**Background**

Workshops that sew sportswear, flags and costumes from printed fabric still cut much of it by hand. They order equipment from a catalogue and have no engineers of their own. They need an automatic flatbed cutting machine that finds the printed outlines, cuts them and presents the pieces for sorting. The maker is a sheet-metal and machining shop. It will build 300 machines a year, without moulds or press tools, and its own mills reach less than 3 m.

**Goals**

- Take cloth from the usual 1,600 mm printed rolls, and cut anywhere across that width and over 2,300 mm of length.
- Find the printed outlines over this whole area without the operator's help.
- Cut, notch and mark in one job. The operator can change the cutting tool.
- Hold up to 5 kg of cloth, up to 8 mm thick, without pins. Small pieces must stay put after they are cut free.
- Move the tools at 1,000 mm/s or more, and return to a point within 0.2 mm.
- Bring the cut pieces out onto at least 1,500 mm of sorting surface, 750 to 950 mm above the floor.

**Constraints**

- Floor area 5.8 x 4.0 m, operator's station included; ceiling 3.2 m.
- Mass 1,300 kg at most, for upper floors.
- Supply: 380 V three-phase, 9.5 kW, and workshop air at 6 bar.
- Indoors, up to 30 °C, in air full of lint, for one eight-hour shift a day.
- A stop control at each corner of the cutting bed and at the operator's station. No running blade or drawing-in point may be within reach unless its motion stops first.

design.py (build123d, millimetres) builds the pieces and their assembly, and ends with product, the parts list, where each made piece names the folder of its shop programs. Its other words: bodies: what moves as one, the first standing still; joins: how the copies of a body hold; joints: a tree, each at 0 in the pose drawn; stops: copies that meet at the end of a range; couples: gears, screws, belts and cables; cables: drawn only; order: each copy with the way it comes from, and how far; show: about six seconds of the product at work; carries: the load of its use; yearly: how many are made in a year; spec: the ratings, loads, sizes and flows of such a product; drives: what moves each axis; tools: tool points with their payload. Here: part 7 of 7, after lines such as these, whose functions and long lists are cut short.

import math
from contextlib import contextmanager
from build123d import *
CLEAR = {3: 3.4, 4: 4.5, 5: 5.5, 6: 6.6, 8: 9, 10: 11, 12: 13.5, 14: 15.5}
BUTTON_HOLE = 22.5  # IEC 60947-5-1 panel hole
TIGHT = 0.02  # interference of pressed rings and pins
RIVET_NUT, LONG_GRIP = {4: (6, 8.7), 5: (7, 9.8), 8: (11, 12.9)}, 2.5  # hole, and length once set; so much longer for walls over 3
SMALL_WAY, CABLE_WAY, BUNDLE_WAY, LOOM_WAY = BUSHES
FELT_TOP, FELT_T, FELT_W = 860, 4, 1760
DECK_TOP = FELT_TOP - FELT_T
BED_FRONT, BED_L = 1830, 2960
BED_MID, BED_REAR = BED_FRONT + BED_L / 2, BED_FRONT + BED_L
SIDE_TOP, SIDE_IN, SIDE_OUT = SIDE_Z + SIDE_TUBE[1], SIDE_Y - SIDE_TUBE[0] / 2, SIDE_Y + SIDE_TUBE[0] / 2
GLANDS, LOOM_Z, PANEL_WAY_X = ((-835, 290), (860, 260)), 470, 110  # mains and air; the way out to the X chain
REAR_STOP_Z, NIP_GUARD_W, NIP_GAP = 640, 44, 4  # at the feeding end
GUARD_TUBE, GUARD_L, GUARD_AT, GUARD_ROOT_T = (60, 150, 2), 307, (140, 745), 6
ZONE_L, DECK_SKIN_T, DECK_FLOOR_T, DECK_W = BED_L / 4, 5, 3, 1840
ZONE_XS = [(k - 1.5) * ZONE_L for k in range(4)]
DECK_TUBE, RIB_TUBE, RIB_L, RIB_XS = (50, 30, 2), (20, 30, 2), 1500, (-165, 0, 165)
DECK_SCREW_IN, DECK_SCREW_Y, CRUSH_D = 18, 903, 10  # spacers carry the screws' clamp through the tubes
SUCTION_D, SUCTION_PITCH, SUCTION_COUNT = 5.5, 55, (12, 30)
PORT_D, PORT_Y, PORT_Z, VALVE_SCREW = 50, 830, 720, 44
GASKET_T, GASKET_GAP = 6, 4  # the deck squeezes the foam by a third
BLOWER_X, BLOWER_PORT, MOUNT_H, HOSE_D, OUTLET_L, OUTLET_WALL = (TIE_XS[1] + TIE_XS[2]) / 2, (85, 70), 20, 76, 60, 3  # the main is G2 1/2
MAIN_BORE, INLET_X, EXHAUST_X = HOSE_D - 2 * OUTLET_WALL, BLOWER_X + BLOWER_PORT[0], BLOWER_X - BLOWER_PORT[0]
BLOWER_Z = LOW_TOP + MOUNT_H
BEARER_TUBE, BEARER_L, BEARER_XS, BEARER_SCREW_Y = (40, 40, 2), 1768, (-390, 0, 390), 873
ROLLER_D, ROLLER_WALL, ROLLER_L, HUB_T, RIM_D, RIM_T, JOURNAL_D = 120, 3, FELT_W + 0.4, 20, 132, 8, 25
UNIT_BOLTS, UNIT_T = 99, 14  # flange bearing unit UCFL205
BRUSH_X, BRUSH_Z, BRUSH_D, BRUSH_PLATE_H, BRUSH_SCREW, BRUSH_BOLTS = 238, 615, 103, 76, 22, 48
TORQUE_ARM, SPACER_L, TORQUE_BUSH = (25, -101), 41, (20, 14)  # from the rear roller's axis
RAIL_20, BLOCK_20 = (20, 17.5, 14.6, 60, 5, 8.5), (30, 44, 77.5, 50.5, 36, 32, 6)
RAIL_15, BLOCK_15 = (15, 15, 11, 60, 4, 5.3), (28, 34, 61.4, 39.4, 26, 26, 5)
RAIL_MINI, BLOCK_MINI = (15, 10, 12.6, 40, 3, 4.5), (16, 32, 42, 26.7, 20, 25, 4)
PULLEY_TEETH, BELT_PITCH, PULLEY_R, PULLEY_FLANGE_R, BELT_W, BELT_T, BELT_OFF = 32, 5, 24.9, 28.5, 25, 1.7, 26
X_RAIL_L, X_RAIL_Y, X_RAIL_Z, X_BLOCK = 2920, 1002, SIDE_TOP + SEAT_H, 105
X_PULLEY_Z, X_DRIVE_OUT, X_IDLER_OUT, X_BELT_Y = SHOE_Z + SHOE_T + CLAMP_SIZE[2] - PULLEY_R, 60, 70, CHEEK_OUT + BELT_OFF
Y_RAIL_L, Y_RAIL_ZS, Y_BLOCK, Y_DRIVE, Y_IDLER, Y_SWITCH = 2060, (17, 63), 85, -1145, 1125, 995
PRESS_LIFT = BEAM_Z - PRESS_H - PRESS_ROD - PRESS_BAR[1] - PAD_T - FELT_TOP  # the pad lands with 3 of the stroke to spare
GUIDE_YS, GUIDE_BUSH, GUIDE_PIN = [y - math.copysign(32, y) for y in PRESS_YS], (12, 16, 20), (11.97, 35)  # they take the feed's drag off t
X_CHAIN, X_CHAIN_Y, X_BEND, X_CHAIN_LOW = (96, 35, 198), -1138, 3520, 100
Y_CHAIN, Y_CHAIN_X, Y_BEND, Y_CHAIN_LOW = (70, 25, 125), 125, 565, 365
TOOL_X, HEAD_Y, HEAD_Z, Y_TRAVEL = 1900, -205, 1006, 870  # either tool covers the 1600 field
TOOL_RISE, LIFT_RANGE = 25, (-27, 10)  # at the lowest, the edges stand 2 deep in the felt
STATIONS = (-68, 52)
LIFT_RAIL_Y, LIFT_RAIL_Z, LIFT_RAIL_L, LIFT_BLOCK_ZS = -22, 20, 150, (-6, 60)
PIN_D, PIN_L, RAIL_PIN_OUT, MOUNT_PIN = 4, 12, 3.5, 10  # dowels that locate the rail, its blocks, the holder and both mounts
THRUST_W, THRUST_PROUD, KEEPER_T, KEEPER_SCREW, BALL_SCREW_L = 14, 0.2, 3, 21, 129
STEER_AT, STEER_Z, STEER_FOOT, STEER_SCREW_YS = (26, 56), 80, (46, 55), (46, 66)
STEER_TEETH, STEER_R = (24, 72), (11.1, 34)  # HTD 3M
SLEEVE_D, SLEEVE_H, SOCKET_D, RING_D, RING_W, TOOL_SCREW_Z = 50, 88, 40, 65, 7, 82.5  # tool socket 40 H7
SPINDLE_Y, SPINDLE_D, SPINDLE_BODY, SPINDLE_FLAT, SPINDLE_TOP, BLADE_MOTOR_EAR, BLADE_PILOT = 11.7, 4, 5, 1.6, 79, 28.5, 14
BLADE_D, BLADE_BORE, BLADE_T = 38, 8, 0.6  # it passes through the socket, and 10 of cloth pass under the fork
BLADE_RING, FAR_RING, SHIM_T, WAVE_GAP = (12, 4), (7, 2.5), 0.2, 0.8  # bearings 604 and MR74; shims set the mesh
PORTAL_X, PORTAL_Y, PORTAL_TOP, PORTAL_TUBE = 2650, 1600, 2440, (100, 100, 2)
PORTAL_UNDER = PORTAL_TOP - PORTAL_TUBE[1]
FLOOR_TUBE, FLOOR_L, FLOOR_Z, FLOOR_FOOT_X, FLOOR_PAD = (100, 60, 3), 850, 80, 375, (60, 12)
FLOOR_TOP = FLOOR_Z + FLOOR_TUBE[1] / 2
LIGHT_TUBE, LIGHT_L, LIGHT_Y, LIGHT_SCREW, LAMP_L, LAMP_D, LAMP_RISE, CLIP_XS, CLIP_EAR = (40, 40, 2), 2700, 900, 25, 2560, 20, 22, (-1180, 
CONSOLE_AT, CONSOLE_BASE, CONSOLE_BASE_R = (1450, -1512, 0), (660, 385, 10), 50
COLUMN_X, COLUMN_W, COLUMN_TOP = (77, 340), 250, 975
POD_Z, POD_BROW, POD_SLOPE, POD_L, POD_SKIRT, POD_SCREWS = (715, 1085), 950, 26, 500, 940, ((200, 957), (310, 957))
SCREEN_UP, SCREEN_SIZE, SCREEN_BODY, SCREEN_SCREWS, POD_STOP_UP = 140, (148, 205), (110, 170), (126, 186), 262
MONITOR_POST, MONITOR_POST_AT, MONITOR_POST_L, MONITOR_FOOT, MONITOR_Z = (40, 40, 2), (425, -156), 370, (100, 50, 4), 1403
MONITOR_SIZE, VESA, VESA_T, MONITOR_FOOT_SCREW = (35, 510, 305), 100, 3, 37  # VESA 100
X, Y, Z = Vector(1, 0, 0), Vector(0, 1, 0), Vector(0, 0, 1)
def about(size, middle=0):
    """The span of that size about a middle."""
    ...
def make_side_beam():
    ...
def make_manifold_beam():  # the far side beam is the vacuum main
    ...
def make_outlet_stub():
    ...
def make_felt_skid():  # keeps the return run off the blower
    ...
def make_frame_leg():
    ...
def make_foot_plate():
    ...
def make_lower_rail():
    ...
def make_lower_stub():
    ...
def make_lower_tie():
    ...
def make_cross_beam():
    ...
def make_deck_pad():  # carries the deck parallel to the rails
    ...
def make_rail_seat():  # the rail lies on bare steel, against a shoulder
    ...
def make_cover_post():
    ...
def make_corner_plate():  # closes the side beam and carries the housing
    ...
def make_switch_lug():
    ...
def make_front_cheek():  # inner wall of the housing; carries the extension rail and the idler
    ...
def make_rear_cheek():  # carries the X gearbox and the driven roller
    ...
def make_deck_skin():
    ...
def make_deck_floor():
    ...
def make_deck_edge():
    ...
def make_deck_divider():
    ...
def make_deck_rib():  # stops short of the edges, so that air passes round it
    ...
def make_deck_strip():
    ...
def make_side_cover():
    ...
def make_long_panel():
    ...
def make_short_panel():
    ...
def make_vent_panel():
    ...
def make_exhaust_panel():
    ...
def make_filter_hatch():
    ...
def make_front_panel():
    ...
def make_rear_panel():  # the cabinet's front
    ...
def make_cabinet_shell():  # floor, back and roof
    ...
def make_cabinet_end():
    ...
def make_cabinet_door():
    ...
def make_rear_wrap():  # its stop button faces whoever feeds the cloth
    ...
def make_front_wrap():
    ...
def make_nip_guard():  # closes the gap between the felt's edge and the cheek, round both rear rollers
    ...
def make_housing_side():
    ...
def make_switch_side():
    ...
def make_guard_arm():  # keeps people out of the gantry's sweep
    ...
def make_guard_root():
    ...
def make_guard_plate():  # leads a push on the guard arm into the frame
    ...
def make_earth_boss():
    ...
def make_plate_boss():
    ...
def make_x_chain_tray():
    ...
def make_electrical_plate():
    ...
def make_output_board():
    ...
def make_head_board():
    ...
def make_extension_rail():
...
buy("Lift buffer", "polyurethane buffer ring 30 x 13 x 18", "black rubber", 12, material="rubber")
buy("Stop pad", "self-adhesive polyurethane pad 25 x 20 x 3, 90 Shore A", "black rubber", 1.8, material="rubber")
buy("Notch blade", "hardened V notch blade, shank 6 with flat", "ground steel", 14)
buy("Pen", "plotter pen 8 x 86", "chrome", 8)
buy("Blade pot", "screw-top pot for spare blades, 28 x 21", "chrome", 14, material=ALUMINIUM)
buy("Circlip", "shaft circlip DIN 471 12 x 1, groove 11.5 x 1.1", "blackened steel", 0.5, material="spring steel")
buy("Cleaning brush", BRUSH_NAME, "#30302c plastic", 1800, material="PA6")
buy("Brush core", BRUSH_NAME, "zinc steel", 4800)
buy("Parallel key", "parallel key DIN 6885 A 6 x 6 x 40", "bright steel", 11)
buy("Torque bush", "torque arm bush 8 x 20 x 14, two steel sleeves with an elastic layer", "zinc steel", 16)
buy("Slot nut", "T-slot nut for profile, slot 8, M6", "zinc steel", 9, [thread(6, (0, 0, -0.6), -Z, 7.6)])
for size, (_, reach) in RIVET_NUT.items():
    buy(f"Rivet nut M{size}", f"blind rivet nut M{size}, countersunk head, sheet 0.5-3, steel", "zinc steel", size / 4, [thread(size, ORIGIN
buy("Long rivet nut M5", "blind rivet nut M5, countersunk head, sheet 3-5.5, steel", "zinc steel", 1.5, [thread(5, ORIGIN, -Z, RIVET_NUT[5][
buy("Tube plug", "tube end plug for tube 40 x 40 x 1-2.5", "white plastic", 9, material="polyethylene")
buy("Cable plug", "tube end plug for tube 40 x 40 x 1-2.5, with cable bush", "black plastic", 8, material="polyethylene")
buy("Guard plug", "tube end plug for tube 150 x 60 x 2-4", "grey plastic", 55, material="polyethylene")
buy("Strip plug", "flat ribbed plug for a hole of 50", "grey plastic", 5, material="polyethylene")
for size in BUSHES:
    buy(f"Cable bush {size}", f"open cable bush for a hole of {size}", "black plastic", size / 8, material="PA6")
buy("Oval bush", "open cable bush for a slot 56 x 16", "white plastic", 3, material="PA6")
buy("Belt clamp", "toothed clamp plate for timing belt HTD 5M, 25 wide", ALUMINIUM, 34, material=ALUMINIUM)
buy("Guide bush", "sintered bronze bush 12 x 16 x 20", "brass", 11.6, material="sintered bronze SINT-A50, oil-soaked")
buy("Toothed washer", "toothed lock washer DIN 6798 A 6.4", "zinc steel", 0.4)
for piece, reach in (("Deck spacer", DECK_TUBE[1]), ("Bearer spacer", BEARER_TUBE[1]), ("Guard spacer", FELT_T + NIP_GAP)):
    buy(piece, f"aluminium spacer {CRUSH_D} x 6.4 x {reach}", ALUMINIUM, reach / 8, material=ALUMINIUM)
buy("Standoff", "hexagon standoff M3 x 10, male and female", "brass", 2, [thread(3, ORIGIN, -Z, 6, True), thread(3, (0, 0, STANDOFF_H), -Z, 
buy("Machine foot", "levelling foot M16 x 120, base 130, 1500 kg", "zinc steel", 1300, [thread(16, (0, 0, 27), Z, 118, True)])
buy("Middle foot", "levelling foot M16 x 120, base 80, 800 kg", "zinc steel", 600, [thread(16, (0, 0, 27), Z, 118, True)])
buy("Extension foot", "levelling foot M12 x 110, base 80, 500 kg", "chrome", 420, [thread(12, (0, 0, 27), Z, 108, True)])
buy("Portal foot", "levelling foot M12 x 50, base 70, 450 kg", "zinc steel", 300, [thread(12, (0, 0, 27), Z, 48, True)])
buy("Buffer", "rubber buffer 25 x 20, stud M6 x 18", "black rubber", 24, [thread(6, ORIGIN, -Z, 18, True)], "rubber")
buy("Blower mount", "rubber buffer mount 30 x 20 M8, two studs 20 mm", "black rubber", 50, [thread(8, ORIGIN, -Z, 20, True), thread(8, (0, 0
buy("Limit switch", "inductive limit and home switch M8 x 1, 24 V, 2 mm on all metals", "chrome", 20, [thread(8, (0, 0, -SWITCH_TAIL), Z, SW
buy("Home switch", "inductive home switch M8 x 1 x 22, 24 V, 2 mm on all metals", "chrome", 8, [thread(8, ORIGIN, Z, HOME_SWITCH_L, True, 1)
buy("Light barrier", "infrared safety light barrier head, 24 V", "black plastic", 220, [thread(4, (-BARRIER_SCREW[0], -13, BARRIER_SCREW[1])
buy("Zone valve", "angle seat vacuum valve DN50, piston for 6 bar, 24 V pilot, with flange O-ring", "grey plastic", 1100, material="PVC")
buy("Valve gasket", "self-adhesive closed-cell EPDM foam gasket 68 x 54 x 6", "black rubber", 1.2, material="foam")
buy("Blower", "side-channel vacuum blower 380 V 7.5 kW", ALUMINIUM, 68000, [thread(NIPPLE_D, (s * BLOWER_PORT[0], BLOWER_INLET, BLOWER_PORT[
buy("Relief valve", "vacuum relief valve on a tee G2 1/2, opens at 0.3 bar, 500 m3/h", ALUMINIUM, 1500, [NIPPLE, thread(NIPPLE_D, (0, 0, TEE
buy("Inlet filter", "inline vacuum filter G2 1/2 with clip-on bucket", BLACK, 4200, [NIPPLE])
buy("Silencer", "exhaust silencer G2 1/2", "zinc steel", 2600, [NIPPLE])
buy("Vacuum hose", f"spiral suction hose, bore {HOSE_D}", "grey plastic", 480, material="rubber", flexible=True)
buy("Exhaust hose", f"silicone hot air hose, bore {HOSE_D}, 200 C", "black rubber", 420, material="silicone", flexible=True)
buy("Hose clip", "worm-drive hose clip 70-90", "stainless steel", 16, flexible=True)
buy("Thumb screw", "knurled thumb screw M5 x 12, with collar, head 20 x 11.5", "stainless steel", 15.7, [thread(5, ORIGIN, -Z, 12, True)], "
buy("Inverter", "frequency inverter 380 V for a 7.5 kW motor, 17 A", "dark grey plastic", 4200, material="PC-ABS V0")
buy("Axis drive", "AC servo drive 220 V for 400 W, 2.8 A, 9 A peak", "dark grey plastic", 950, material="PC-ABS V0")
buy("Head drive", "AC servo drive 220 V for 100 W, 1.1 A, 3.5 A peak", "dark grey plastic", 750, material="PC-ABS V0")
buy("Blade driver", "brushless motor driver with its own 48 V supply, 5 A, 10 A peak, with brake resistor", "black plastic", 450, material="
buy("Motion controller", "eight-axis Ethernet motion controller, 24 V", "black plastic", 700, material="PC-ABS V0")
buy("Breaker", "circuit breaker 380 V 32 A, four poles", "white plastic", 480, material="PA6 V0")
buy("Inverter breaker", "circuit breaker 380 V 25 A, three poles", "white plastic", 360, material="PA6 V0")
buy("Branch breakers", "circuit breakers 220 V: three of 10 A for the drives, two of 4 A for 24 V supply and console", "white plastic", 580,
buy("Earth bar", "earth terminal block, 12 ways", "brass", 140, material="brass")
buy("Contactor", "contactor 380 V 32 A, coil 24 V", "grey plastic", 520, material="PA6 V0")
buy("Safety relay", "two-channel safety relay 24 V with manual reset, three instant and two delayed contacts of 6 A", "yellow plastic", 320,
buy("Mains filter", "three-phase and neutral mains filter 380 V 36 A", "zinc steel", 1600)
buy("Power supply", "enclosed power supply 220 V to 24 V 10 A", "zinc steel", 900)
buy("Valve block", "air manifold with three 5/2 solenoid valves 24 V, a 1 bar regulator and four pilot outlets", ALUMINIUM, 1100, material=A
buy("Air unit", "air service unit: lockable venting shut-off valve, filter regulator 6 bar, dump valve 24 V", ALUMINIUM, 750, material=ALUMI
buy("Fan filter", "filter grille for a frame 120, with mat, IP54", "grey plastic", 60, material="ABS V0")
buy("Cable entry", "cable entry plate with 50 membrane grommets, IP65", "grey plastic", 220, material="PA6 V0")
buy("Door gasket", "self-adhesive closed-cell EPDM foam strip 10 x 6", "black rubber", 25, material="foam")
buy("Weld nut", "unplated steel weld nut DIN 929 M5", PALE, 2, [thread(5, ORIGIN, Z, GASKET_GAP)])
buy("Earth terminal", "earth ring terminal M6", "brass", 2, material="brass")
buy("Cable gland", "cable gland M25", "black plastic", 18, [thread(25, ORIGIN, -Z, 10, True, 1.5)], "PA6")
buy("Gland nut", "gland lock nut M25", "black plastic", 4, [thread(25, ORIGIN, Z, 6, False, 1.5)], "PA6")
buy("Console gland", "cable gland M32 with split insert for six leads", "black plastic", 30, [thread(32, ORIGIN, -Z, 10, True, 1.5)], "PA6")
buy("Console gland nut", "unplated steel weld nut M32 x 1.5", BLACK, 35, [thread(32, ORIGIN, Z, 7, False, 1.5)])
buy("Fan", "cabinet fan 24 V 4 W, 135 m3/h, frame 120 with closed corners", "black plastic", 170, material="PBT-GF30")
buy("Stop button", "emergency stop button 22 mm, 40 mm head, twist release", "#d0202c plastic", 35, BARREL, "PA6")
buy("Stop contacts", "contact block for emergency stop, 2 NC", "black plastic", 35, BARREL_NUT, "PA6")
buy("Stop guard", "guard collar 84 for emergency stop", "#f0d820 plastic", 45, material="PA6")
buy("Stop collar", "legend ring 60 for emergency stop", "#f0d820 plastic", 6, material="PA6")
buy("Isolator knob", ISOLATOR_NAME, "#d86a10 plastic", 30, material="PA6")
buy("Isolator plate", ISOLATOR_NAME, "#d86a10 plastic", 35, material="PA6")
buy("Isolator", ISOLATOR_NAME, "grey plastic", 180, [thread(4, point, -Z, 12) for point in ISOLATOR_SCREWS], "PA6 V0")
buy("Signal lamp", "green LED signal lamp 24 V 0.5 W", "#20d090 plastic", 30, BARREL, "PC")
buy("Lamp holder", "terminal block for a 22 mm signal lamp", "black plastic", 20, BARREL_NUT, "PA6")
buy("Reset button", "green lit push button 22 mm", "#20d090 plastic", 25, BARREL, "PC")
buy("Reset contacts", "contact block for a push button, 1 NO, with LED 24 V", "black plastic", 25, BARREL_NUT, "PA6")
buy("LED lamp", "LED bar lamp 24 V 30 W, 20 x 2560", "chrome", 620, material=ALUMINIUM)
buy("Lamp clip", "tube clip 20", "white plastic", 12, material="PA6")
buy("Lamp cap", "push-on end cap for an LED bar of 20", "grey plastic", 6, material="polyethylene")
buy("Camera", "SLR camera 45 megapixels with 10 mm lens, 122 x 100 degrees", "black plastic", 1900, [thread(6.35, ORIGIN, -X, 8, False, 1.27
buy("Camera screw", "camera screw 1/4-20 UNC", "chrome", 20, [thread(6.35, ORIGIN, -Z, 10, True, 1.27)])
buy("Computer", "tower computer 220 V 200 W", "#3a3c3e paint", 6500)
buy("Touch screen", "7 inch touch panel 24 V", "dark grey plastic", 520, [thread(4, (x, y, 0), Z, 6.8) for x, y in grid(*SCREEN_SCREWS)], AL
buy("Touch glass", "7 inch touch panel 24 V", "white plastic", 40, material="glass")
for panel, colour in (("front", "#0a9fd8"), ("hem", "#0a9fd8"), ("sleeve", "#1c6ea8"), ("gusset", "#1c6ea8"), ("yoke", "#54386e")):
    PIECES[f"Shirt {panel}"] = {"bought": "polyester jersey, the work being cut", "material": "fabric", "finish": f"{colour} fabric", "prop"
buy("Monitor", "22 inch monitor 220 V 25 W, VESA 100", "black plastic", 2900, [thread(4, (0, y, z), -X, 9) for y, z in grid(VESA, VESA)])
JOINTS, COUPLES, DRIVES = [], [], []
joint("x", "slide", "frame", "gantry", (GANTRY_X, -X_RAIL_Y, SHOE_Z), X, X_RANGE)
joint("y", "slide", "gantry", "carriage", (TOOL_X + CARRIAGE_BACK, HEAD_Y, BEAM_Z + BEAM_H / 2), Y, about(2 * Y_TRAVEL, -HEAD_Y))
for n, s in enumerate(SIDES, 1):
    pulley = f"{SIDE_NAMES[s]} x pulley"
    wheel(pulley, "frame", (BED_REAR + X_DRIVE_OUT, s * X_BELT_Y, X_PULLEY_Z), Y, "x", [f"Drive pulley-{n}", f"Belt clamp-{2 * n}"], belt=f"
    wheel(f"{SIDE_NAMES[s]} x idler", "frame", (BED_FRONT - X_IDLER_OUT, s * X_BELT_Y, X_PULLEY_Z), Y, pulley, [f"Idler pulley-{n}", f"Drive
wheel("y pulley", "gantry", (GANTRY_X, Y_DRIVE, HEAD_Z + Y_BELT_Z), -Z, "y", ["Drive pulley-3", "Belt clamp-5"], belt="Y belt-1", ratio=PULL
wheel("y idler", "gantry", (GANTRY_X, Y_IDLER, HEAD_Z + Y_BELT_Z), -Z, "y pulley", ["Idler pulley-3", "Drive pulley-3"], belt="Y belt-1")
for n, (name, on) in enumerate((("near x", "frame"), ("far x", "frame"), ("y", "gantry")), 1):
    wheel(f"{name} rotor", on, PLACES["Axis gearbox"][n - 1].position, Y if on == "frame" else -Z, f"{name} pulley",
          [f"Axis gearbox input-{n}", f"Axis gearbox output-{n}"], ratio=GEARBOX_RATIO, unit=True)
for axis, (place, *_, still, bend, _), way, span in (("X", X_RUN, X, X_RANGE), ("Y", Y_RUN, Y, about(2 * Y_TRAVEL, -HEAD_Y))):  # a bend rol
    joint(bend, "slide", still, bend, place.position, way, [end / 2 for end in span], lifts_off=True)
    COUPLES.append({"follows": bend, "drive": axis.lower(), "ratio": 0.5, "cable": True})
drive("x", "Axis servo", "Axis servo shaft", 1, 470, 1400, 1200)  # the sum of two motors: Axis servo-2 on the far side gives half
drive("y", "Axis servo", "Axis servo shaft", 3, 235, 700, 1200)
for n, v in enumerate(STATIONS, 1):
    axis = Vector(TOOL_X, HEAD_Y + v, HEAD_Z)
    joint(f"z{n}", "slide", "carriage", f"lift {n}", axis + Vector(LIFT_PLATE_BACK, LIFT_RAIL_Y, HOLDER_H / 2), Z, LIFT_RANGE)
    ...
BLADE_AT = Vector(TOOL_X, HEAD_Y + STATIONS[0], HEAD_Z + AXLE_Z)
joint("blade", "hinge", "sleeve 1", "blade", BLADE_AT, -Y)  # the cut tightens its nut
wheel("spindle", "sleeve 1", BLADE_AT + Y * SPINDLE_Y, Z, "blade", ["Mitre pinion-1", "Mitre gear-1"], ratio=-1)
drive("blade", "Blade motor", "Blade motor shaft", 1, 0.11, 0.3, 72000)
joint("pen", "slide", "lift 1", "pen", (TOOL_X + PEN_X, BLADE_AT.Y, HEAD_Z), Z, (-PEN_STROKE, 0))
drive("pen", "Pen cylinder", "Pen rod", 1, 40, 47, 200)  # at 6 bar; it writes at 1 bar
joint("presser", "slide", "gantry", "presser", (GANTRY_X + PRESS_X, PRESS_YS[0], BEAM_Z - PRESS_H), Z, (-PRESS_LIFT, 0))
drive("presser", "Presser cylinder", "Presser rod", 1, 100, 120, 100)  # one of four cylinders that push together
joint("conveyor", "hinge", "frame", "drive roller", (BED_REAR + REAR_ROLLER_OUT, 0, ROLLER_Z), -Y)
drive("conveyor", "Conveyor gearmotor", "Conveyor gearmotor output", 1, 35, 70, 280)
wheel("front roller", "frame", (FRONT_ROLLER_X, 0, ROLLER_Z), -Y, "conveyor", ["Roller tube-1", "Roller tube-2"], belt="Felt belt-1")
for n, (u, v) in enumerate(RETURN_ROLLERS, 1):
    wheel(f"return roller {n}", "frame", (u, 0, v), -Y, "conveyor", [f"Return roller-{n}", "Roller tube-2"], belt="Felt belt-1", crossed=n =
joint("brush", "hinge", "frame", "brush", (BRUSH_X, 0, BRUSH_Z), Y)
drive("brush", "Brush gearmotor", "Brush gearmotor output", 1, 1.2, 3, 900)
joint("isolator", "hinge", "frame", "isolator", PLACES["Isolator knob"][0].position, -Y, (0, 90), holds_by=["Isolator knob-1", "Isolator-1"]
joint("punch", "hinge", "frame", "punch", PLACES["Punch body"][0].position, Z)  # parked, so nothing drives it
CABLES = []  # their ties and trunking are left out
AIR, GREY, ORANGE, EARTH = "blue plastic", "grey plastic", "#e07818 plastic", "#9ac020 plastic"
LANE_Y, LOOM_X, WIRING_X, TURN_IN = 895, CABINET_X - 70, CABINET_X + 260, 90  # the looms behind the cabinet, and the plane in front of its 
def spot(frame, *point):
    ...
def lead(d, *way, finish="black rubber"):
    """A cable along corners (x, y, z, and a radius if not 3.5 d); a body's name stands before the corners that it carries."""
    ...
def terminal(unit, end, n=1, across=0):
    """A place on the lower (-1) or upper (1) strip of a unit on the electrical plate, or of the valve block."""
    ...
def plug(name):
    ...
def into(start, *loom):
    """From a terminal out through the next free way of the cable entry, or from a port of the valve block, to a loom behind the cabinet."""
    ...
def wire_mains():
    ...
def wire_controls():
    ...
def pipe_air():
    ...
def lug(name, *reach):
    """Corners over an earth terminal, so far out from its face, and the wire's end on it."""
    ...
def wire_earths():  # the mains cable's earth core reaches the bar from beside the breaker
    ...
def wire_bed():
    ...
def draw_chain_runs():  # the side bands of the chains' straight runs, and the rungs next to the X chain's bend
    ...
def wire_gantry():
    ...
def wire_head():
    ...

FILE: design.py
def wire_console():
    y, z = CONSOLE_WAY
    rise, under = COLUMN_X[1] - 45, BED_FRONT + 120
    top = spot(CONSOLE, COMPUTER_X, 0, CONSOLE_BASE[2] + 460)

    def from_plate(start, across, up):
        """Along the bed, down to the floor, and over the console's base."""
        x, level = under + across, LOOM_Z + 60 + up
        return into(start, (LOOM_X + across, -LANE_Y - across, level), (x, -LANE_Y - across, level), (x, -LANE_Y - across, 12 + up),
                    (x, CONSOLE_AT[1] + 300, 12 + up), (x, CONSOLE_AT[1] + 200, z + up))

    def up_column(across, up, level):
        return [(under + across, CONSOLE_AT[1] + y - across, z + up), spot(CONSOLE, rise + up, y - across, z + up), spot(CONSOLE, rise + up, y - across, level)]

    def onto_computer(across, up):
        way = up_column(across, up, top.Z + 50)
        return way + [(way[-1].X, top.Y + 4 * across, level) for level in (top.Z + 50, top.Z)]

    lead(7, *from_plate(terminal("Branch breakers", 1, across=36), 0, -4), *onto_computer(0, -4))
    lead(4, *from_plate(terminal("Earth bar", -1, across=30), 6, -6), up_column(6, -6, 0)[0], spot(CONSOLE, rise, y - 6, z - 6), *lug("console", z - 6 - CONSOLE_BASE[2]), finish=EARTH)
    lead(5, *from_plate(terminal("Motion controller", -1, across=-25), -7, -4), *onto_computer(-7, -4), finish=GREY)
    for across, start, up, depth in ((0, terminal("Safety relay", -1), POD_STOP_UP, 47), (-7, terminal("Motion controller", -1, across=-40), SCREEN_UP, 30)):
        behind = [(CONSOLE * on_slope(up, 0, -lift)).position for lift in (depth + 50, depth)]
        lead(4, *from_plate(start, across, 4), *up_column(across, 4, 800), *behind, finish=GREY)
    x, side_y = MONITOR_POST_AT
    above = MONITOR_Z + 90
    for v in about(7):  # the monitor's video and mains leads
        way = ((x - MONITOR_POST[0] / 2 - VESA_T, side_y, above), (x, side_y, above), (x, side_y, POD_SKIRT - 15), (x - 45, 0, POD_SKIRT - 15),
               (x - 45, 0, COLUMN_TOP + 25), (rise - 20, 0, COLUMN_TOP + 25), (rise - 20, 0, top.Z))
        lead(6, *[spot(CONSOLE, *p) + Y * v for p in way])

    def up_portal(k):
        """Under the floor bar, up the near post and out of the beam's top."""
        x, floor = PORTAL_X + 5 * (k - 1), -PORTAL_Y + 42 + 5 * k
        return [(PORTAL_X - FLOOR_L / 2 - 80, floor, 30), (x, floor, 30), (x, -PORTAL_Y, 30), (x, -PORTAL_Y, FLOOR_TOP + 100), (x, -PORTAL_Y - 20, PORTAL_UNDER + 25),
                (x, PORTAL_WAYS[k], PORTAL_UNDER + 25)]

    for k, s in ((0, -1), (2, 1)):
        way, level = up_portal(k), PORTAL_TOP + LIGHT_TUBE[1] + LAMP_RISE
        lead(4, *from_plate(plug("lamps") + X * s, 18 + 3 * s, 0), (under + 18 + 3 * s, way[0][1], z), *way, (*way[-1][:2], level), (way[-1][0], s * LIGHT_Y - LAMP_D / 2, level), finish="white plastic")
    way, camera = up_portal(1), spot(CAMERA, -60, -125, 0)
    lead(4, *onto_computer(7, 0)[::-1], (under + 7, way[0][1], z), *way, (*way[-1][:2], camera.Z), (camera.X, PORTAL_WAYS[1], camera.Z), camera, finish="white plastic")


wire_mains()
wire_controls()
pipe_air()
wire_earths()
wire_bed()
wire_gantry()
wire_head()
wire_console()
draw_chain_runs()

if __name__ == "__main__":
    assembly = Compound(children=[
        *copies("Side beam", make_side_beam()),  # Side beam
        *copies("Rail seat", make_rail_seat()),  # Rail seat
        *copies("Cover post", make_cover_post()),  # Cover post
        *copies("Frame leg", make_frame_leg()),  # Frame leg
        *copies("Foot plate", make_foot_plate()),  # Foot plate
        *copies("Lower rail", make_lower_rail()),  # Lower rail
        *copies("Lower stub", make_lower_stub()),  # Lower stub
        *copies("Corner plate", make_corner_plate()),  # Corner plate
        *copies("Front cheek", make_front_cheek()),  # Front cheek
        *copies("Switch lug", make_switch_lug()),  # Switch lug
        *copies("Rear cheek", make_rear_cheek()),  # Rear cheek
        *copies("Guard plate", make_guard_plate()),  # Guard plate
        *copies("Cross beam", make_cross_beam()),  # Cross beam
        *copies("Deck pad", make_deck_pad()),  # Deck pad
        *copies("Felt skid", make_felt_skid()),  # Felt skid
        *copies("Lower tie", make_lower_tie()),  # Lower tie
        *copies("Manifold beam", make_manifold_beam()),  # Manifold beam
        *copies("Outlet stub", make_outlet_stub()),  # Outlet stub
        *copies("Electrical plate", make_electrical_plate()),  # Electrical plate
        *copies("Output board", make_output_board()),  # Output board
        *copies("Gantry shoe", make_gantry_shoe()),  # Gantry shoe
        *copies("Gantry post", make_gantry_post()),  # Gantry post
        *copies("Idler slide", make_idler_slide()),  # Idler slide
        *copies("Idler pulley", make_idler_pulley()),  # Idler pulley
        *copies("Idler stud", make_idler_stud()),  # Idler stud
        *copies("Idler spacer", make_idler_spacer()),  # Idler spacer
        *copies("Clamp backing", make_clamp_backing()),  # Clamp backing
        *copies("Deck edge", make_deck_edge()),  # Deck edge
        *copies("Deck divider", make_deck_divider()),  # Deck divider
        *copies("Deck floor", make_deck_floor()),  # Deck floor
        *copies("Deck rib", make_deck_rib()),  # Deck rib
        *copies("Deck skin", make_deck_skin()),  # Deck skin
        *copies("Deck strip", make_deck_strip()),  # Deck strip
        *copies("Extension rail", make_extension_rail()),  # Extension rail
        *copies("Extension leg", make_extension_leg()),  # Extension leg
        *copies("Leg bracket", make_leg_bracket()),  # Leg bracket
        *copies("Roller hanger", make_roller_hanger()),  # Roller hanger
        *copies("Return guard", make_return_guard()),  # Return guard
        *copies("Return guard end", make_return_guard_end()),  # Return guard end
        *copies("Tracking plate", make_tracking_plate()),  # Tracking plate
        *copies("Jack lug", make_jack_lug()),  # Jack lug
        *copies("Jack stop", make_jack_stop()),  # Jack stop
        *copies("Bearer", make_bearer()),  # Bearer
        *copies("Extension sheet", make_extension_sheet()),  # Extension sheet
        *copies("Roller tube", make_roller_tube()),  # Roller tube
        *copies("Roller hub", make_roller_hub()),  # Roller hub
        *copies("Roller journal", make_roller_journal()),  # Roller journal
        *copies("Drive journal", make_drive_journal()),  # Drive journal
        *copies("Torque spacer", make_torque_spacer()),  # Torque spacer
        *copies("Brush plate", make_brush_plate()),  # Brush plate
        *copies("Comb strip", make_comb_strip()),  # Comb strip
        *copies("Cap wrap", make_cap_wrap()),  # Cap wrap
        *copies("Cap side", make_cap_side()),  # Cap side
        *copies("Front panel", make_front_panel()),  # Front panel
        *copies("Rear panel", make_rear_panel()),  # Rear panel
        *copies("Cabinet shell", make_cabinet_shell()),  # Cabinet shell
        *copies("Cabinet end", make_cabinet_end()),  # Cabinet end
        *copies("Cabinet door", make_cabinet_door()),  # Cabinet door
        *copies("Plate boss", make_plate_boss()),  # Plate boss
        *copies("Nip guard", make_nip_guard()),  # Nip guard
        *copies("Earth boss", make_earth_boss()),  # Earth boss
        *copies("Front wrap", make_front_wrap()),  # Front wrap
        *copies("Housing side", make_housing_side()),  # Housing side
        *copies("Rear wrap", make_rear_wrap()),  # Rear wrap
        *copies("Switch side", make_switch_side()),  # Switch side
        *copies("Guard arm", make_guard_arm()),  # Guard arm
        *copies("Guard root", make_guard_root()),  # Guard root
        *copies("Long panel", make_long_panel()),  # Long panel
        *copies("Exhaust panel", make_exhaust_panel()),  # Exhaust panel
        *copies("Filter hatch", make_filter_hatch()),  # Filter hatch
        *copies("Vent panel", make_vent_panel()),  # Vent panel
        *copies("Short panel", make_short_panel()),  # Short panel
        *copies("Side cover", make_side_cover()),  # Side cover
        *copies("X chain tray", make_x_chain_tray()),  # X chain tray
        *copies("Gantry beam", make_gantry_beam()),  # Gantry beam
        *copies("Carriage plate", make_carriage_plate()),  # Carriage plate
        *copies("Belt tongue", make_belt_tongue()),  # Belt tongue
        *copies("Bridge plate", make_bridge_plate()),  # Bridge plate
        *copies("Thrust housing", make_thrust_housing()),  # Thrust housing
        *copies("Bearing keeper", make_bearing_keeper()),  # Bearing keeper
        *copies("Tool holder", make_tool_holder()),  # Tool holder
        *copies("Steering sleeve", make_steering_sleeve()),  # Steering sleeve
        *copies("Steering mount", make_steering_mount()),  # Steering mount
        *copies("Lift plate", make_lift_plate()),  # Lift plate
        *copies("Lift stop", make_lift_stop()),  # Lift stop
        *copies("Long stay", make_long_stay()),  # Long stay
        *copies("Short stay", make_short_stay()),  # Short stay
        *copies("Lift motor plate", make_lift_motor_plate()),  # Lift motor plate
        *copies("Blade fork", make_blade_fork()),  # Blade fork
        *copies("Blade axle", make_blade_axle()),  # Blade axle
        *copies("Rotary body", make_rotary_body()),  # Rotary body
        *copies("Blade spindle", make_blade_spindle()),  # Blade spindle
        *copies("Gear cover", make_gear_cover()),  # Gear cover
        *copies("Blade cap", make_blade_cap()),  # Blade cap
        *copies("Blade hub", make_blade_hub()),  # Blade hub
        *copies("Spindle spacer", make_spindle_spacer()),  # Spindle spacer
        *copies("Pen holder", make_pen_holder()),  # Pen holder
        *copies("Notcher body", make_notcher_body()),  # Notcher body
        *copies("Notcher guard", make_notcher_guard()),  # Notcher guard
        *copies("Head board", make_head_board()),  # Head board
        *copies("Bridge cover", make_bridge_cover()),  # Bridge cover
        *copies("Bridge back", make_bridge_back()),  # Bridge back
        *copies("Head hood", make_head_hood()),  # Head hood
        *copies("Near hood", make_near_hood()),  # Near hood
        *copies("Tie bar", make_tie_bar()),  # Tie bar
        *copies("Tow plate", make_tow_plate()),  # Tow plate
        *copies("Hood lid", make_hood_lid()),  # Hood lid
        *copies("Stop block", make_stop_block()),  # Stop block
        *copies("Presser bar", make_presser_bar()),  # Presser bar
        *copies("Presser pad", make_presser_pad()),  # Presser pad
        *copies("Guide block", make_guide_block()),  # Guide block
        *copies("Guide pin", make_guide_pin()),  # Guide pin
        *copies("Motor shroud", make_motor_shroud()),  # Motor shroud
        *copies("Cable riser", make_cable_riser()),  # Cable riser
        *copies("Beam cover", make_beam_cover()),  # Beam cover
        *copies("Y chain tray", make_y_chain_tray()),  # Y chain tray
        *copies("Beam end", make_beam_end()),  # Beam end
        *copies("Barrier arm", make_barrier_arm()),  # Barrier arm
        *copies("Portal beam", make_portal_beam()),  # Portal beam
        *copies("Bolt sleeve", make_bolt_sleeve()),  # Bolt sleeve
        *copies("Floor bar", make_floor_bar()),  # Floor bar
        *copies("Floor cap", make_floor_cap()),  # Floor cap
        *copies("Floor pad", make_floor_pad()),  # Floor pad
        *copies("Portal post", make_portal_post()),  # Portal post
        *copies("Gusset", make_gusset()),  # Gusset
        *copies("Knee strip", make_knee_strip()),  # Knee strip
        *copies("Knee cap", make_knee_cap()),  # Knee cap
        *copies("Light bar", make_light_bar()),  # Light bar
        *copies("Camera mast", make_camera_mast()),  # Camera mast
        *copies("Mast plate", make_mast_plate()),  # Mast plate
        *copies("Camera plate", make_camera_plate()),  # Camera plate
        *copies("Console base", make_console_base()),  # Console base
        *copies("Console column", make_console_column()),  # Console column
        *copies("Column side", make_column_side()),  # Column side
        *copies("Door bar", make_door_bar()),  # Door bar
        *copies("Console skirt", make_console_skirt()),  # Console skirt
        *copies("Skirt lid", make_skirt_lid()),  # Skirt lid
        *copies("Access panel", make_access_panel()),  # Access panel
        *copies("Pod skin", make_pod_skin()),  # Pod skin
        *copies("Pod side", make_pod_side()),  # Pod side
        *copies("Tray skin", make_tray_skin()),  # Tray skin
        *copies("Tray pocket", make_tray_pocket()),  # Tray pocket
        *copies("Tray doubler", make_tray_doubler()),  # Tray doubler
        *copies("Tray end", make_tray_end()),  # Tray end
        *copies("Tray bar", make_tray_bar()),  # Tray bar
        *copies("Tray trim", make_tray_trim()),  # Tray trim
        *copies("Keyboard stop", make_keyboard_stop()),  # Keyboard stop
        *copies("Blade rack", make_blade_rack()),  # Blade rack
        *copies("Knife holder", make_knife_holder()),  # Knife holder
        *copies("Punch body", make_punch_body()),  # Punch body
        *copies("Punch spindle", make_punch_spindle()),  # Punch spindle
        *copies("Pocket rim", make_pocket_rim()),  # Pocket rim
        *copies("Monitor post", make_monitor_post()),  # Monitor post
        *copies("Monitor foot", make_monitor_foot()),  # Monitor foot
        *copies("Vesa plate", make_vesa_plate()),  # Vesa plate
        *copies("Nut M16", make_nut(16, 24, 14.8)),  # Nut M16
        *copies("Machine foot", make_levelling_foot(16, 130, 145)),  # Machine foot
        *copies("Middle foot", make_levelling_foot(16, 80, 145)),  # Middle foot
        *copies("Rivet nut M5", make_rivet_nut(5)),  # Rivet nut M5
        *copies("Rivet nut M8", make_rivet_nut(8)),  # Rivet nut M8
        *copies("Cable bush 50", make_cable_bush(LOOM_WAY)),  # Cable bush 50
        *copies("Cable bush 18", make_cable_bush(SMALL_WAY)),  # Cable bush 18
        *copies("Cable bush 24", make_cable_bush(CABLE_WAY)),  # Cable bush 24
        *copies("Earth terminal", make_ring(6.4, 14, 2)),  # Earth terminal
        *copies("Toothed washer", make_ring(6.4, 11, 0.7)),  # Toothed washer
        *copies("Blower mount", make_blower_mount()),  # Blower mount
        *copies("Blower", make_blower()),  # Blower
        *copies("Washer M8", make_ring(8.4, 16, 1.6)),  # Washer M8
        *copies("Lock nut M8", make_lock_nut(8, 13, 6.8, 9.2)),  # Lock nut M8
        *copies("Relief valve", make_relief_valve()),  # Relief valve
        *copies("Inlet filter", make_canister(110, 150)),  # Inlet filter
        *copies("Silencer", make_canister(110)),  # Silencer
        *copies("Exhaust hose", make_ring(HOSE_BORE, HOSE_D + 8, SIDE_OUT + 10 - EXHAUST_START)),  # Exhaust hose
        *copies("Hose clip", make_ring(HOSE_D + 8, HOSE_D + 9.6, 12)),  # Hose clip
        *copies("Vacuum hose", make_vacuum_hose()),  # Vacuum hose
        *copies("Zone valve", make_zone_valve()),  # Zone valve
        *copies("Valve gasket", make_ring(PORT_D + 4, 68, GASKET_T)),  # Valve gasket
        *copies("Inverter", make_cabinet_unit("Inverter")),  # Inverter
        *copies("Axis drive", make_cabinet_unit("Axis drive")),  # Axis drive
        *copies("Head drive", make_cabinet_unit("Head drive")),  # Head drive
        *copies("Blade driver", make_cabinet_unit("Blade driver")),  # Blade driver
        *copies("Motion controller", make_cabinet_unit("Motion controller")),  # Motion controller
        *copies("Breaker", make_cabinet_unit("Breaker")),  # Breaker
        *copies("Inverter breaker", make_cabinet_unit("Inverter breaker")),  # Inverter breaker
        *copies("Branch breakers", make_cabinet_unit("Branch breakers")),  # Branch breakers
        *copies("Contactor", make_cabinet_unit("Contactor")),  # Contactor
        *copies("Safety relay", make_cabinet_unit("Safety relay")),  # Safety relay
        *copies("Mains filter", make_cabinet_unit("Mains filter")),  # Mains filter
        *copies("Power supply", make_cabinet_unit("Power supply")),  # Power supply
        *copies("Earth bar", make_cabinet_unit("Earth bar")),  # Earth bar
        *copies("Valve block", make_cabinet_unit("Valve block")),  # Valve block
        *copies("Standoff", make_standoff()),  # Standoff
        *copies("Nut M6", make_nut(6, 10, 5.2)),  # Nut M6
        *copies("X block", make_rail_block(RAIL_20, BLOCK_20)),  # X block
        *copies("X rail", make_profile_rail(RAIL_20, X_RAIL_L)),  # X rail
        *copies("Buffer", make_buffer()),  # Buffer
        *copies("Limit switch", make_limit_switch()),  # Limit switch
        *copies("Switch nut", make_nut(8, 13, 4)),  # Switch nut
        *copies("Dowel", make_dowel(6, 16)),  # Dowel
        *copies("Small dowel", make_dowel(PIN_D, PIN_L)),  # Small dowel
        *copies("Axis gearbox", make_axis_gearbox()),  # Axis gearbox
        *copies("Axis gearbox output", make_axis_gearbox_output()),  # Axis gearbox output
        *copies("Axis gearbox input", make_axis_gearbox_input()),  # Axis gearbox input
        *copies("Axis servo", make_axis_servo()),  # Axis servo
        *copies("Axis servo shaft", make_axis_servo_shaft()),  # Axis servo shaft
        *copies("Drive pulley", make_drive_pulley()),  # Drive pulley
        *copies("Idler bearing outer ring", make_ring(17.2, 28, 8)),  # Idler bearing outer ring
        *copies("Idler bearing inner ring", make_ring(12, 17.1, 8)),  # Idler bearing inner ring
        *copies("Belt clamp", make_belt_clamp()),  # Belt clamp
        *copies("X belt", make_toothed_belt([(0, 0, PULLEY_R), (BED_L + X_DRIVE_OUT + X_IDLER_OUT, 0, PULLEY_R)], BELT_W, BELT_T)),  # X belt
        *copies("Deck spacer", make_ring(6.4, CRUSH_D, DECK_TUBE[1])),  # Deck spacer
        *copies("Strip plug", make_strip_plug()),  # Strip plug
        *copies("Slot nut", make_slot_nut()),  # Slot nut
        *copies("Nut M12", make_nut(12, 18, 10.8)),  # Nut M12
        *copies("Extension foot", make_levelling_foot(12, 80, 135)),  # Extension foot
        *copies("Bearer spacer", make_ring(6.4, CRUSH_D, BEARER_TUBE[1])),  # Bearer spacer
        *copies("Return axle", make_return_axle()),  # Return axle
        *copies("Return roller", make_return_roller()),  # Return roller
        *copies("Roller bearing housing", make_flange_housing(UNIT_BOLTS, 130, 68, UNIT_T, 16, 27, 34)),  # Roller bearing housing

        *copies("Roller bearing insert", make_bearing_insert(JOURNAL_D, 34, 36, 5)),  # Roller bearing insert
        *copies("Nut M14", make_nut(14, 21, 12.8)),  # Nut M14
        *copies("Parallel key", make_parallel_key()),  # Parallel key
        *copies("Conveyor gearmotor", make_conveyor_gearmotor()),  # Conveyor gearmotor
        *copies("Conveyor gearmotor output", make_conveyor_gearmotor_output()),  # Conveyor gearmotor output
        *copies("Torque bush", make_ring(8.2, TORQUE_BUSH[0] + 2 * TIGHT, TORQUE_BUSH[1])),  # Torque bush
        *copies("Felt belt", make_felt_belt()),  # Felt belt
        *copies("Cleaning brush", make_cleaning_brush()),  # Cleaning brush
        *copies("Brush core", make_brush_core()),  # Brush core
        *copies("Brush bearing housing", make_flange_housing(BRUSH_BOLTS, 63, 38, 5, CLEAR[5], 11, 18)),  # Brush bearing housing
        *copies("Brush bearing insert", make_bearing_insert(12, 18, 17, 3)),  # Brush bearing insert
        *copies("Brush gearmotor", make_brush_gearmotor()),  # Brush gearmotor
        *copies("Brush gearmotor output", make_brush_gearmotor_output()),  # Brush gearmotor output
        *copies("Fan", make_fan()),  # Fan
        *copies("Fan filter", make_fan_filter()),  # Fan filter
        *copies("Cable entry", make_cable_entry()),  # Cable entry
        *copies("Door gasket", make_door_gasket()),  # Door gasket
        *copies("Weld nut", make_weld_nut()),  # Weld nut
        *copies("Air unit", make_air_unit()),  # Air unit
        *copies("Guard spacer", make_ring(6.4, CRUSH_D, FELT_T + NIP_GAP)),  # Guard spacer
        *copies("Lock nut M4", make_lock_nut(4, 7, 3.2, 5)),  # Lock nut M4
        *copies("Cable gland", make_cable_gland(25)),  # Cable gland
        *copies("Gland nut", make_nut(25, 32, 6)),  # Gland nut
        *copies("Stop guard", make_stop_guard()),  # Stop guard
        *copies("Stop button", make_stop_button()),  # Stop button
        *copies("Stop contacts", make_contact_block(36, 45)),  # Stop contacts
        *copies("Isolator", make_isolator()),  # Isolator
        *copies("Isolator plate", make_isolator_plate()),  # Isolator plate
        *copies("Isolator knob", make_isolator_knob()),  # Isolator knob
        *copies("Signal lamp", make_signal_lamp()),  # Signal lamp
        *copies("Lamp holder", make_contact_block(30, 30)),  # Lamp holder
        *copies("Reset button", make_reset_button()),  # Reset button
        *copies("Reset contacts", make_contact_block(30, 30)),  # Reset contacts
        *copies("Guard plug", make_tube_plug(GUARD_TUBE)),  # Guard plug
        *copies("Thumb screw", make_thumb_screw()),  # Thumb screw
        *copies("Long rivet nut M5", make_rivet_nut(5, LONG_GRIP)),  # Long rivet nut M5
        *copies("Y rail", make_profile_rail(RAIL_15, Y_RAIL_L)),  # Y rail
        *copies("Y block", make_rail_block(RAIL_15, BLOCK_15)),  # Y block
        *copies("Lift rail", make_profile_rail(RAIL_MINI, LIFT_RAIL_L)),  # Lift rail
        *copies("Thrust bearing outer ring", make_ring(17.1, 30, THRUST_W)),  # Thrust bearing outer ring
        *copies("Thrust bearing inner ring", make_ring(10, 17, THRUST_W)),  # Thrust bearing inner ring
        *copies("Lift buffer", make_ring(13, 30, 18)),  # Lift buffer
        *copies("Sleeve bearing outer ring", make_outer_race(55.1, RING_D, RING_W)),  # Sleeve bearing outer ring
        *copies("Sleeve bearing inner ring", make_inner_race(SLEEVE_D, 55, RING_W)),  # Sleeve bearing inner ring
        *copies("Steering pulley", make_steering_pulley()),  # Steering pulley
        *copies("Steering servo", make_small_servo(STEER_SERVO_L)),  # Steering servo
        *copies("Steering servo shaft", make_small_servo_shaft()),  # Steering servo shaft
        *copies("Steering pinion", make_steering_pinion()),  # Steering pinion
        *copies("Steering belt", make_toothed_belt([(0, 0, STEER_R[1]), (*STEER_AT, STEER_R[0])], 9, 1.2)),  # Steering belt
        *copies("Lift block", make_rail_block(RAIL_MINI, BLOCK_MINI)),  # Lift block
        *copies("Ball screw", make_ball_screw()),  # Ball screw
        *copies("Ball nut", make_ball_nut()),  # Ball nut
        *copies("Bearing nut", make_nut(10, 14, 7)),  # Bearing nut
        *copies("Stop pad", make_stop_pad()),  # Stop pad
        *copies("Home switch", make_home_switch()),  # Home switch
        *copies("Lift coupling", make_coupling(8, 20, 25)),  # Lift coupling
        *copies("Lift servo", make_small_servo(LIFT_SERVO_L)),  # Lift servo
        *copies("Lift servo shaft", make_small_servo_shaft()),  # Lift servo shaft
        *copies("Blade bearing outer ring", make_outer_race(6.5, *BLADE_RING)),  # Blade bearing outer ring
        *copies("Blade bearing inner ring", make_inner_race(SPINDLE_D, 6.4, BLADE_RING[1])),  # Blade bearing inner ring
        *copies("Mitre gear", make_mitre_gear()),  # Mitre gear
        *copies("Mitre pinion", make_mitre_pinion()),  # Mitre pinion
        *copies("Gear shim", make_ring(SPINDLE_D + 0.05, 6, SHIM_T)),  # Gear shim
        *copies("Wave washer", make_wave_washer()),  # Wave washer
        *copies("Nut M4", make_nut(4, 7, 3.2)),  # Nut M4
        *copies("Axle bearing outer ring", make_ring(5.3, *FAR_RING)),  # Axle bearing outer ring
        *copies("Axle bearing inner ring", make_ring(SPINDLE_D, 5.2, FAR_RING[1])),  # Axle bearing inner ring
        *copies("Slip ring", make_slip_ring()),  # Slip ring
        *copies("Slip ring rotor", make_slip_ring_rotor()),  # Slip ring rotor
        *copies("Blade motor", make_blade_motor()),  # Blade motor
        *copies("Blade motor shaft", make_blade_motor_shaft()),  # Blade motor shaft
        *copies("Spindle coupling", make_coupling(SPINDLE_D, 12, 20)),  # Spindle coupling
        *copies("Rotary blade", make_rotary_blade()),  # Rotary blade
        *copies("Pen cylinder", make_pen_cylinder()),  # Pen cylinder
        *copies("Pen rod", make_pen_rod()),  # Pen rod
        *copies("Pen", make_pen()),  # Pen
        *copies("Notch blade", make_notch_blade()),  # Notch blade
        *copies("Air swivel", make_air_swivel()),  # Air swivel
        *copies("Air swivel stem", make_air_swivel_stem()),  # Air swivel stem
        *copies("Oval bush", make_oval_bush()),  # Oval bush
        *copies("Y belt", make_toothed_belt([(0, 0, PULLEY_R), (Y_IDLER - Y_DRIVE, 0, PULLEY_R)], BELT_W, BELT_T)),  # Y belt
        *copies("Presser cylinder", make_presser_cylinder()),  # Presser cylinder
        *copies("Presser rod", make_presser_rod()),  # Presser rod
        *copies("Guide bush", make_ring(*GUIDE_BUSH)),  # Guide bush
        *copies("Rivet nut M4", make_rivet_nut(4)),  # Rivet nut M4
        *copies("Y chain fixed end", make_chain_end(Y_CHAIN, False)),  # Y chain fixed end
        *copies("Y chain moving end", make_chain_end(Y_CHAIN, True)),  # Y chain moving end
        *copies("Light barrier", make_light_barrier()),  # Light barrier
        *copies("X chain fixed end", make_chain_end(X_CHAIN, False)),  # X chain fixed end
        *copies("X chain moving end", make_chain_end(X_CHAIN, True)),  # X chain moving end
        *copies("X chain", make_chain(X_CHAIN)),  # X chain
        *copies("Y chain", make_chain(Y_CHAIN)),  # Y chain
        *copies("Shirt front", make_shirt_front()),  # Shirt front
        *copies("Shirt hem", make_shirt_hem()),  # Shirt hem
        *copies("Shirt sleeve", make_shirt_sleeve()),  # Shirt sleeve
        *copies("Shirt gusset", make_shirt_gusset()),  # Shirt gusset
        *copies("Shirt yoke", make_shirt_yoke()),  # Shirt yoke
        *copies("Portal foot", make_levelling_foot(12, 70, 75)),  # Portal foot
        *copies("Cable bush 32", make_cable_bush(BUNDLE_WAY)),  # Cable bush 32
        *copies("Nut M8", make_nut(8, 13, 6.8)),  # Nut M8
        *copies("Tube plug", make_tube_plug(LIGHT_TUBE)),  # Tube plug
        *copies("Lamp clip", make_lamp_clip()),  # Lamp clip
        *copies("LED lamp", make_led_lamp()),  # LED lamp
        *copies("Lamp cap", make_lamp_cap()),  # Lamp cap
        *copies("Camera", make_camera()),  # Camera
        *copies("Camera screw", make_camera_screw()),  # Camera screw
        *copies("Console gland nut", make_nut(32, 41, 7)),  # Console gland nut
        *copies("Console gland", make_cable_gland(32)),  # Console gland
        *copies("Computer", make_computer()),  # Computer
        *copies("Touch screen", make_touch_screen()),  # Touch screen
        *copies("Touch glass", make_touch_glass()),  # Touch glass
        *copies("Stop collar", make_ring(BUTTON_HOLE, 60, 2)),  # Stop collar
        *copies("Punch motor", make_punch_motor()),  # Punch motor
        *copies("Punch motor shaft", make_punch_motor_shaft()),  # Punch motor shaft
        *copies("Punch bearing outer ring", make_ring(17.2, 28, 8)),  # Punch bearing outer ring
        *copies("Punch bearing inner ring", make_ring(12, 17.1, 8)),  # Punch bearing inner ring
        *copies("Circlip", make_clip_ring()),  # Circlip
        *copies("Blade pot", make_blade_pot()),  # Blade pot
        *copies("Cable plug", make_tube_plug(MONITOR_POST, 18)),  # Cable plug
        *copies("Monitor", make_monitor()),  # Monitor
        *copies("Button screw M3x6", make_button_screw(3, 6)),  # Button screw M3x6
        *copies("Button screw M4x10", make_button_screw(4, 10)),  # Button screw M4x10
        *copies("Button screw M4x12", make_button_screw(4, 12)),  # Button screw M4x12
        *copies("Button screw M4x14", make_button_screw(4, 14)),  # Button screw M4x14
        *copies("Button screw M4x16", make_button_screw(4, 16)),  # Button screw M4x16
        *copies("Button screw M4x20", make_button_screw(4, 20)),  # Button screw M4x20
        *copies("Button screw M4x45", make_button_screw(4, 45)),  # Button screw M4x45
        *copies("Button screw M4x8", make_button_screw(4, 8)),  # Button screw M4x8
        *copies("Button screw M5x10", make_button_screw(5, 10)),  # Button screw M5x10
        *copies("Button screw M5x12", make_button_screw(5, 12)),  # Button screw M5x12
        *copies("Button screw M5x16", make_button_screw(5, 16)),  # Button screw M5x16
        *copies("Button screw M5x20", make_button_screw(5, 20)),  # Button screw M5x20
        *copies("Button screw M6x12", make_button_screw(6, 12)),  # Button screw M6x12
        *copies("Button screw M6x16", make_button_screw(6, 16)),  # Button screw M6x16
        *copies("Button screw M8x16", make_button_screw(8, 16)),  # Button screw M8x16
        *copies("Button screw M8x40", make_button_screw(8, 40)),  # Button screw M8x40
        *copies("Cap screw M14x40", make_cap_screw(14, 40)),  # Cap screw M14x40
        *copies("Cap screw M3x10", make_cap_screw(3, 10)),  # Cap screw M3x10
        *copies("Cap screw M3x12", make_cap_screw(3, 12)),  # Cap screw M3x12
        *copies("Cap screw M3x35", make_cap_screw(3, 35)),  # Cap screw M3x35
        *copies("Cap screw M3x8", make_cap_screw(3, 8)),  # Cap screw M3x8
        *copies("Cap screw M4x10", make_cap_screw(4, 10)),  # Cap screw M4x10
        *copies("Cap screw M4x12", make_cap_screw(4, 12)),  # Cap screw M4x12
        *copies("Cap screw M4x16", make_cap_screw(4, 16)),  # Cap screw M4x16
        *copies("Cap screw M4x20", make_cap_screw(4, 20)),  # Cap screw M4x20
        *copies("Cap screw M4x35", make_cap_screw(4, 35)),  # Cap screw M4x35
        *copies("Cap screw M4x8", make_cap_screw(4, 8)),  # Cap screw M4x8
        *copies("Cap screw M5x10", make_cap_screw(5, 10)),  # Cap screw M5x10
        *copies("Cap screw M5x12", make_cap_screw(5, 12)),  # Cap screw M5x12
        *copies("Cap screw M5x16", make_cap_screw(5, 16)),  # Cap screw M5x16
        *copies("Cap screw M5x18", make_cap_screw(5, 18)),  # Cap screw M5x18
        *copies("Cap screw M5x20", make_cap_screw(5, 20)),  # Cap screw M5x20
        *copies("Cap screw M5x25", make_cap_screw(5, 25)),  # Cap screw M5x25
        *copies("Cap screw M5x30", make_cap_screw(5, 30)),  # Cap screw M5x30
        *copies("Cap screw M5x35", make_cap_screw(5, 35)),  # Cap screw M5x35
        *copies("Cap screw M5x40", make_cap_screw(5, 40)),  # Cap screw M5x40
        *copies("Cap screw M6x10", make_cap_screw(6, 10)),  # Cap screw M6x10

        *copies("Cap screw M6x16", make_cap_screw(6, 16)),  # Cap screw M6x16
        *copies("Cap screw M8x120", make_cap_screw(8, 120)),  # Cap screw M8x120
        *copies("Cap screw M8x16", make_cap_screw(8, 16)),  # Cap screw M8x16
        *copies("Cap screw M8x65", make_cap_screw(8, 65)),  # Cap screw M8x65
        *copies("Hex screw M8x100", make_hex_screw(8, 100)),  # Hex screw M8x100
        *copies("Set screw M3x3", make_set_screw(3, 3)),  # Set screw M3x3
        *copies("Set screw M3x4", make_set_screw(3, 4)),  # Set screw M3x4
        *copies("Set screw M3x6", make_set_screw(3, 6)),  # Set screw M3x6
        *copies("Set screw M4x6", make_set_screw(4, 6)),  # Set screw M4x6
        *copies("Set screw M5x10", make_set_screw(5, 10)),  # Set screw M5x10
        *copies("Set screw M5x5", make_set_screw(5, 5)),  # Set screw M5x5
        *copies("Set screw M5x6", make_set_screw(5, 6)),  # Set screw M5x6
        *copies("Set screw M5x8", make_set_screw(5, 8)),  # Set screw M5x8
        *copies("Sunk screw M4x14", make_sunk_screw(4, 14)),  # Sunk screw M4x14
        *copies("Sunk screw M4x50", make_sunk_screw(4, 50)),  # Sunk screw M4x50
        *copies("Sunk screw M5x16", make_sunk_screw(5, 16)),  # Sunk screw M5x16
        *copies("Sunk screw M5x45", make_sunk_screw(5, 45)),  # Sunk screw M5x45
        *copies("Sunk screw M8x20", make_sunk_screw(8, 20)),  # Sunk screw M8x20
    ])

product = {
    "name": "Automatic flatbed cutting machine with camera portal",
    "yearly": 300,
    "pieces": PIECES,
    "bodies": BODIES,
    "joins": JOINS,
    "joints": JOINTS,
    "stops": [{"joint": f"z{n}", "at": LIFT_RANGE[0], "between": [f"Lift plate-{n}", f"Stop pad-{n}"]} for n in (1, 2)],
    "couples": COUPLES,
    "drives": DRIVES,
    "tools": [{"on": "Rotary blade-1", "at": list(BLADE_AT - Z * (BLADE_D / 2)), "payload_kg": 0},  # the tools carry nothing: the cloth lies on the felt
              {"on": "Notch blade-1", "at": [TOOL_X - 4.5, HEAD_Y + STATIONS[1], FELT_TOP + TOOL_RISE], "payload_kg": 0}],
    # 380 V 3 x 32 A with neutral, 24 A at most on a phase: gland, isolator, breaker 32 A, mains filter 36 A, contactor 32 A.
    # After the contactor: breaker 25 A, inverter (17 A), blower; three 10 A branches of 220 V, one on each phase: both X drives, Y and conveyor drives, head and blade drives.
    # 220 V ahead of the contactor, through branch breakers 4 A: the power supply; the computer and its monitor.
    # Earth bar: a wire and a screw each for the electrical plate, cabinet, frame, switch housing, beam, head and console.
    # 24 V 10 A: the power supply feeds controller, safety relay, fans and touch screen; both boards and the dump valve only through the safety relay.
    # 48 V 5 A, 10 A peak: blade driver to the blade motor, through both chains and the slip ring.
    # Axis drives 1 to 4 (9 A peak): near X, far X, Y (X chain), conveyor; one hybrid lead each for motor and encoder.
    # Head drives 1 to 4 (3.5 A peak): lift and steering servos; one hybrid lead each for motor, encoder and home switch, through both chains.
    # Output board (4.7 A): zone valves, valve block (pen, presser, notcher air), brush, lamps. Head board (0.5 A): the two lift brakes.
    # Motion controller: four X and two Y limit switches, Ethernet to the computer.
    # Safety relay: five stop buttons, the light barriers and the reset button. At once it cuts the output board, dumps the air and has the
    # controller brake the axes and the blade; half a second later it drops the contactor and the head board.
    "cables": CABLES,
    "order": STEPS[0],
    "show": [
        {"move": {"x": 500, "y": -350}, "seconds": 0.7},
        {"move": {"z1": -26.5, "blade": 720}, "seconds": 0.3},
        {"move": {"x": 2300, "blade": 5040}, "seconds": 1.6},
        {"move": {"z1": -20, "blade": 5400}, "seconds": 0.1},
        {"move": {"c1": 90, "blade": 5760}, "seconds": 0.2},
        {"move": {"z1": -26.5, "blade": 6120}, "seconds": 0.1},
        {"move": {"y": 950, "blade": 9000}, "seconds": 1.2},
        {"move": {"z1": 0, "z2": -26, "c2": 90}, "seconds": 0.3},
        {"move": {"z2": 0, "c2": 0, "z1": -19, "pen": -20}, "seconds": 0.3},
        {"move": {"y": 0}, "seconds": 0.8},
        {"move": {"z1": 0, "pen": 0, "presser": -PRESS_LIFT}, "seconds": 0.3},
        {"move": {"x": 1950, "conveyor": 324, "brush": 720}, "seconds": 1.2},
        {"move": {"presser": 0}, "seconds": 0.2},
        {"move": {"x": 0}, "seconds": 1.7},
    ],
    "carries": [{"on": ["Deck skin-2"], "newtons": 50}],  # 5 kg of cloth
    "spec": {"grams": 1173000, "volts": 380, "watts": 9500,
             "flows": [{"of": "air", "bar": 0.3, "bore": 5,  # deck, zone valve, side beam, filter, relief tee, blower, silencer; the 0.3 bar is suction
                        "in": [BED_MID + ZONE_XS[2] + SUCTION_PITCH / 2, SUCTION_PITCH / 2, DECK_TOP - DECK_SKIN_T / 2],
                        "out": [BED_MID + EXHAUST_X, SIDE_OUT, BLOWER_Z + BLOWER_PORT[1]]}]},
}
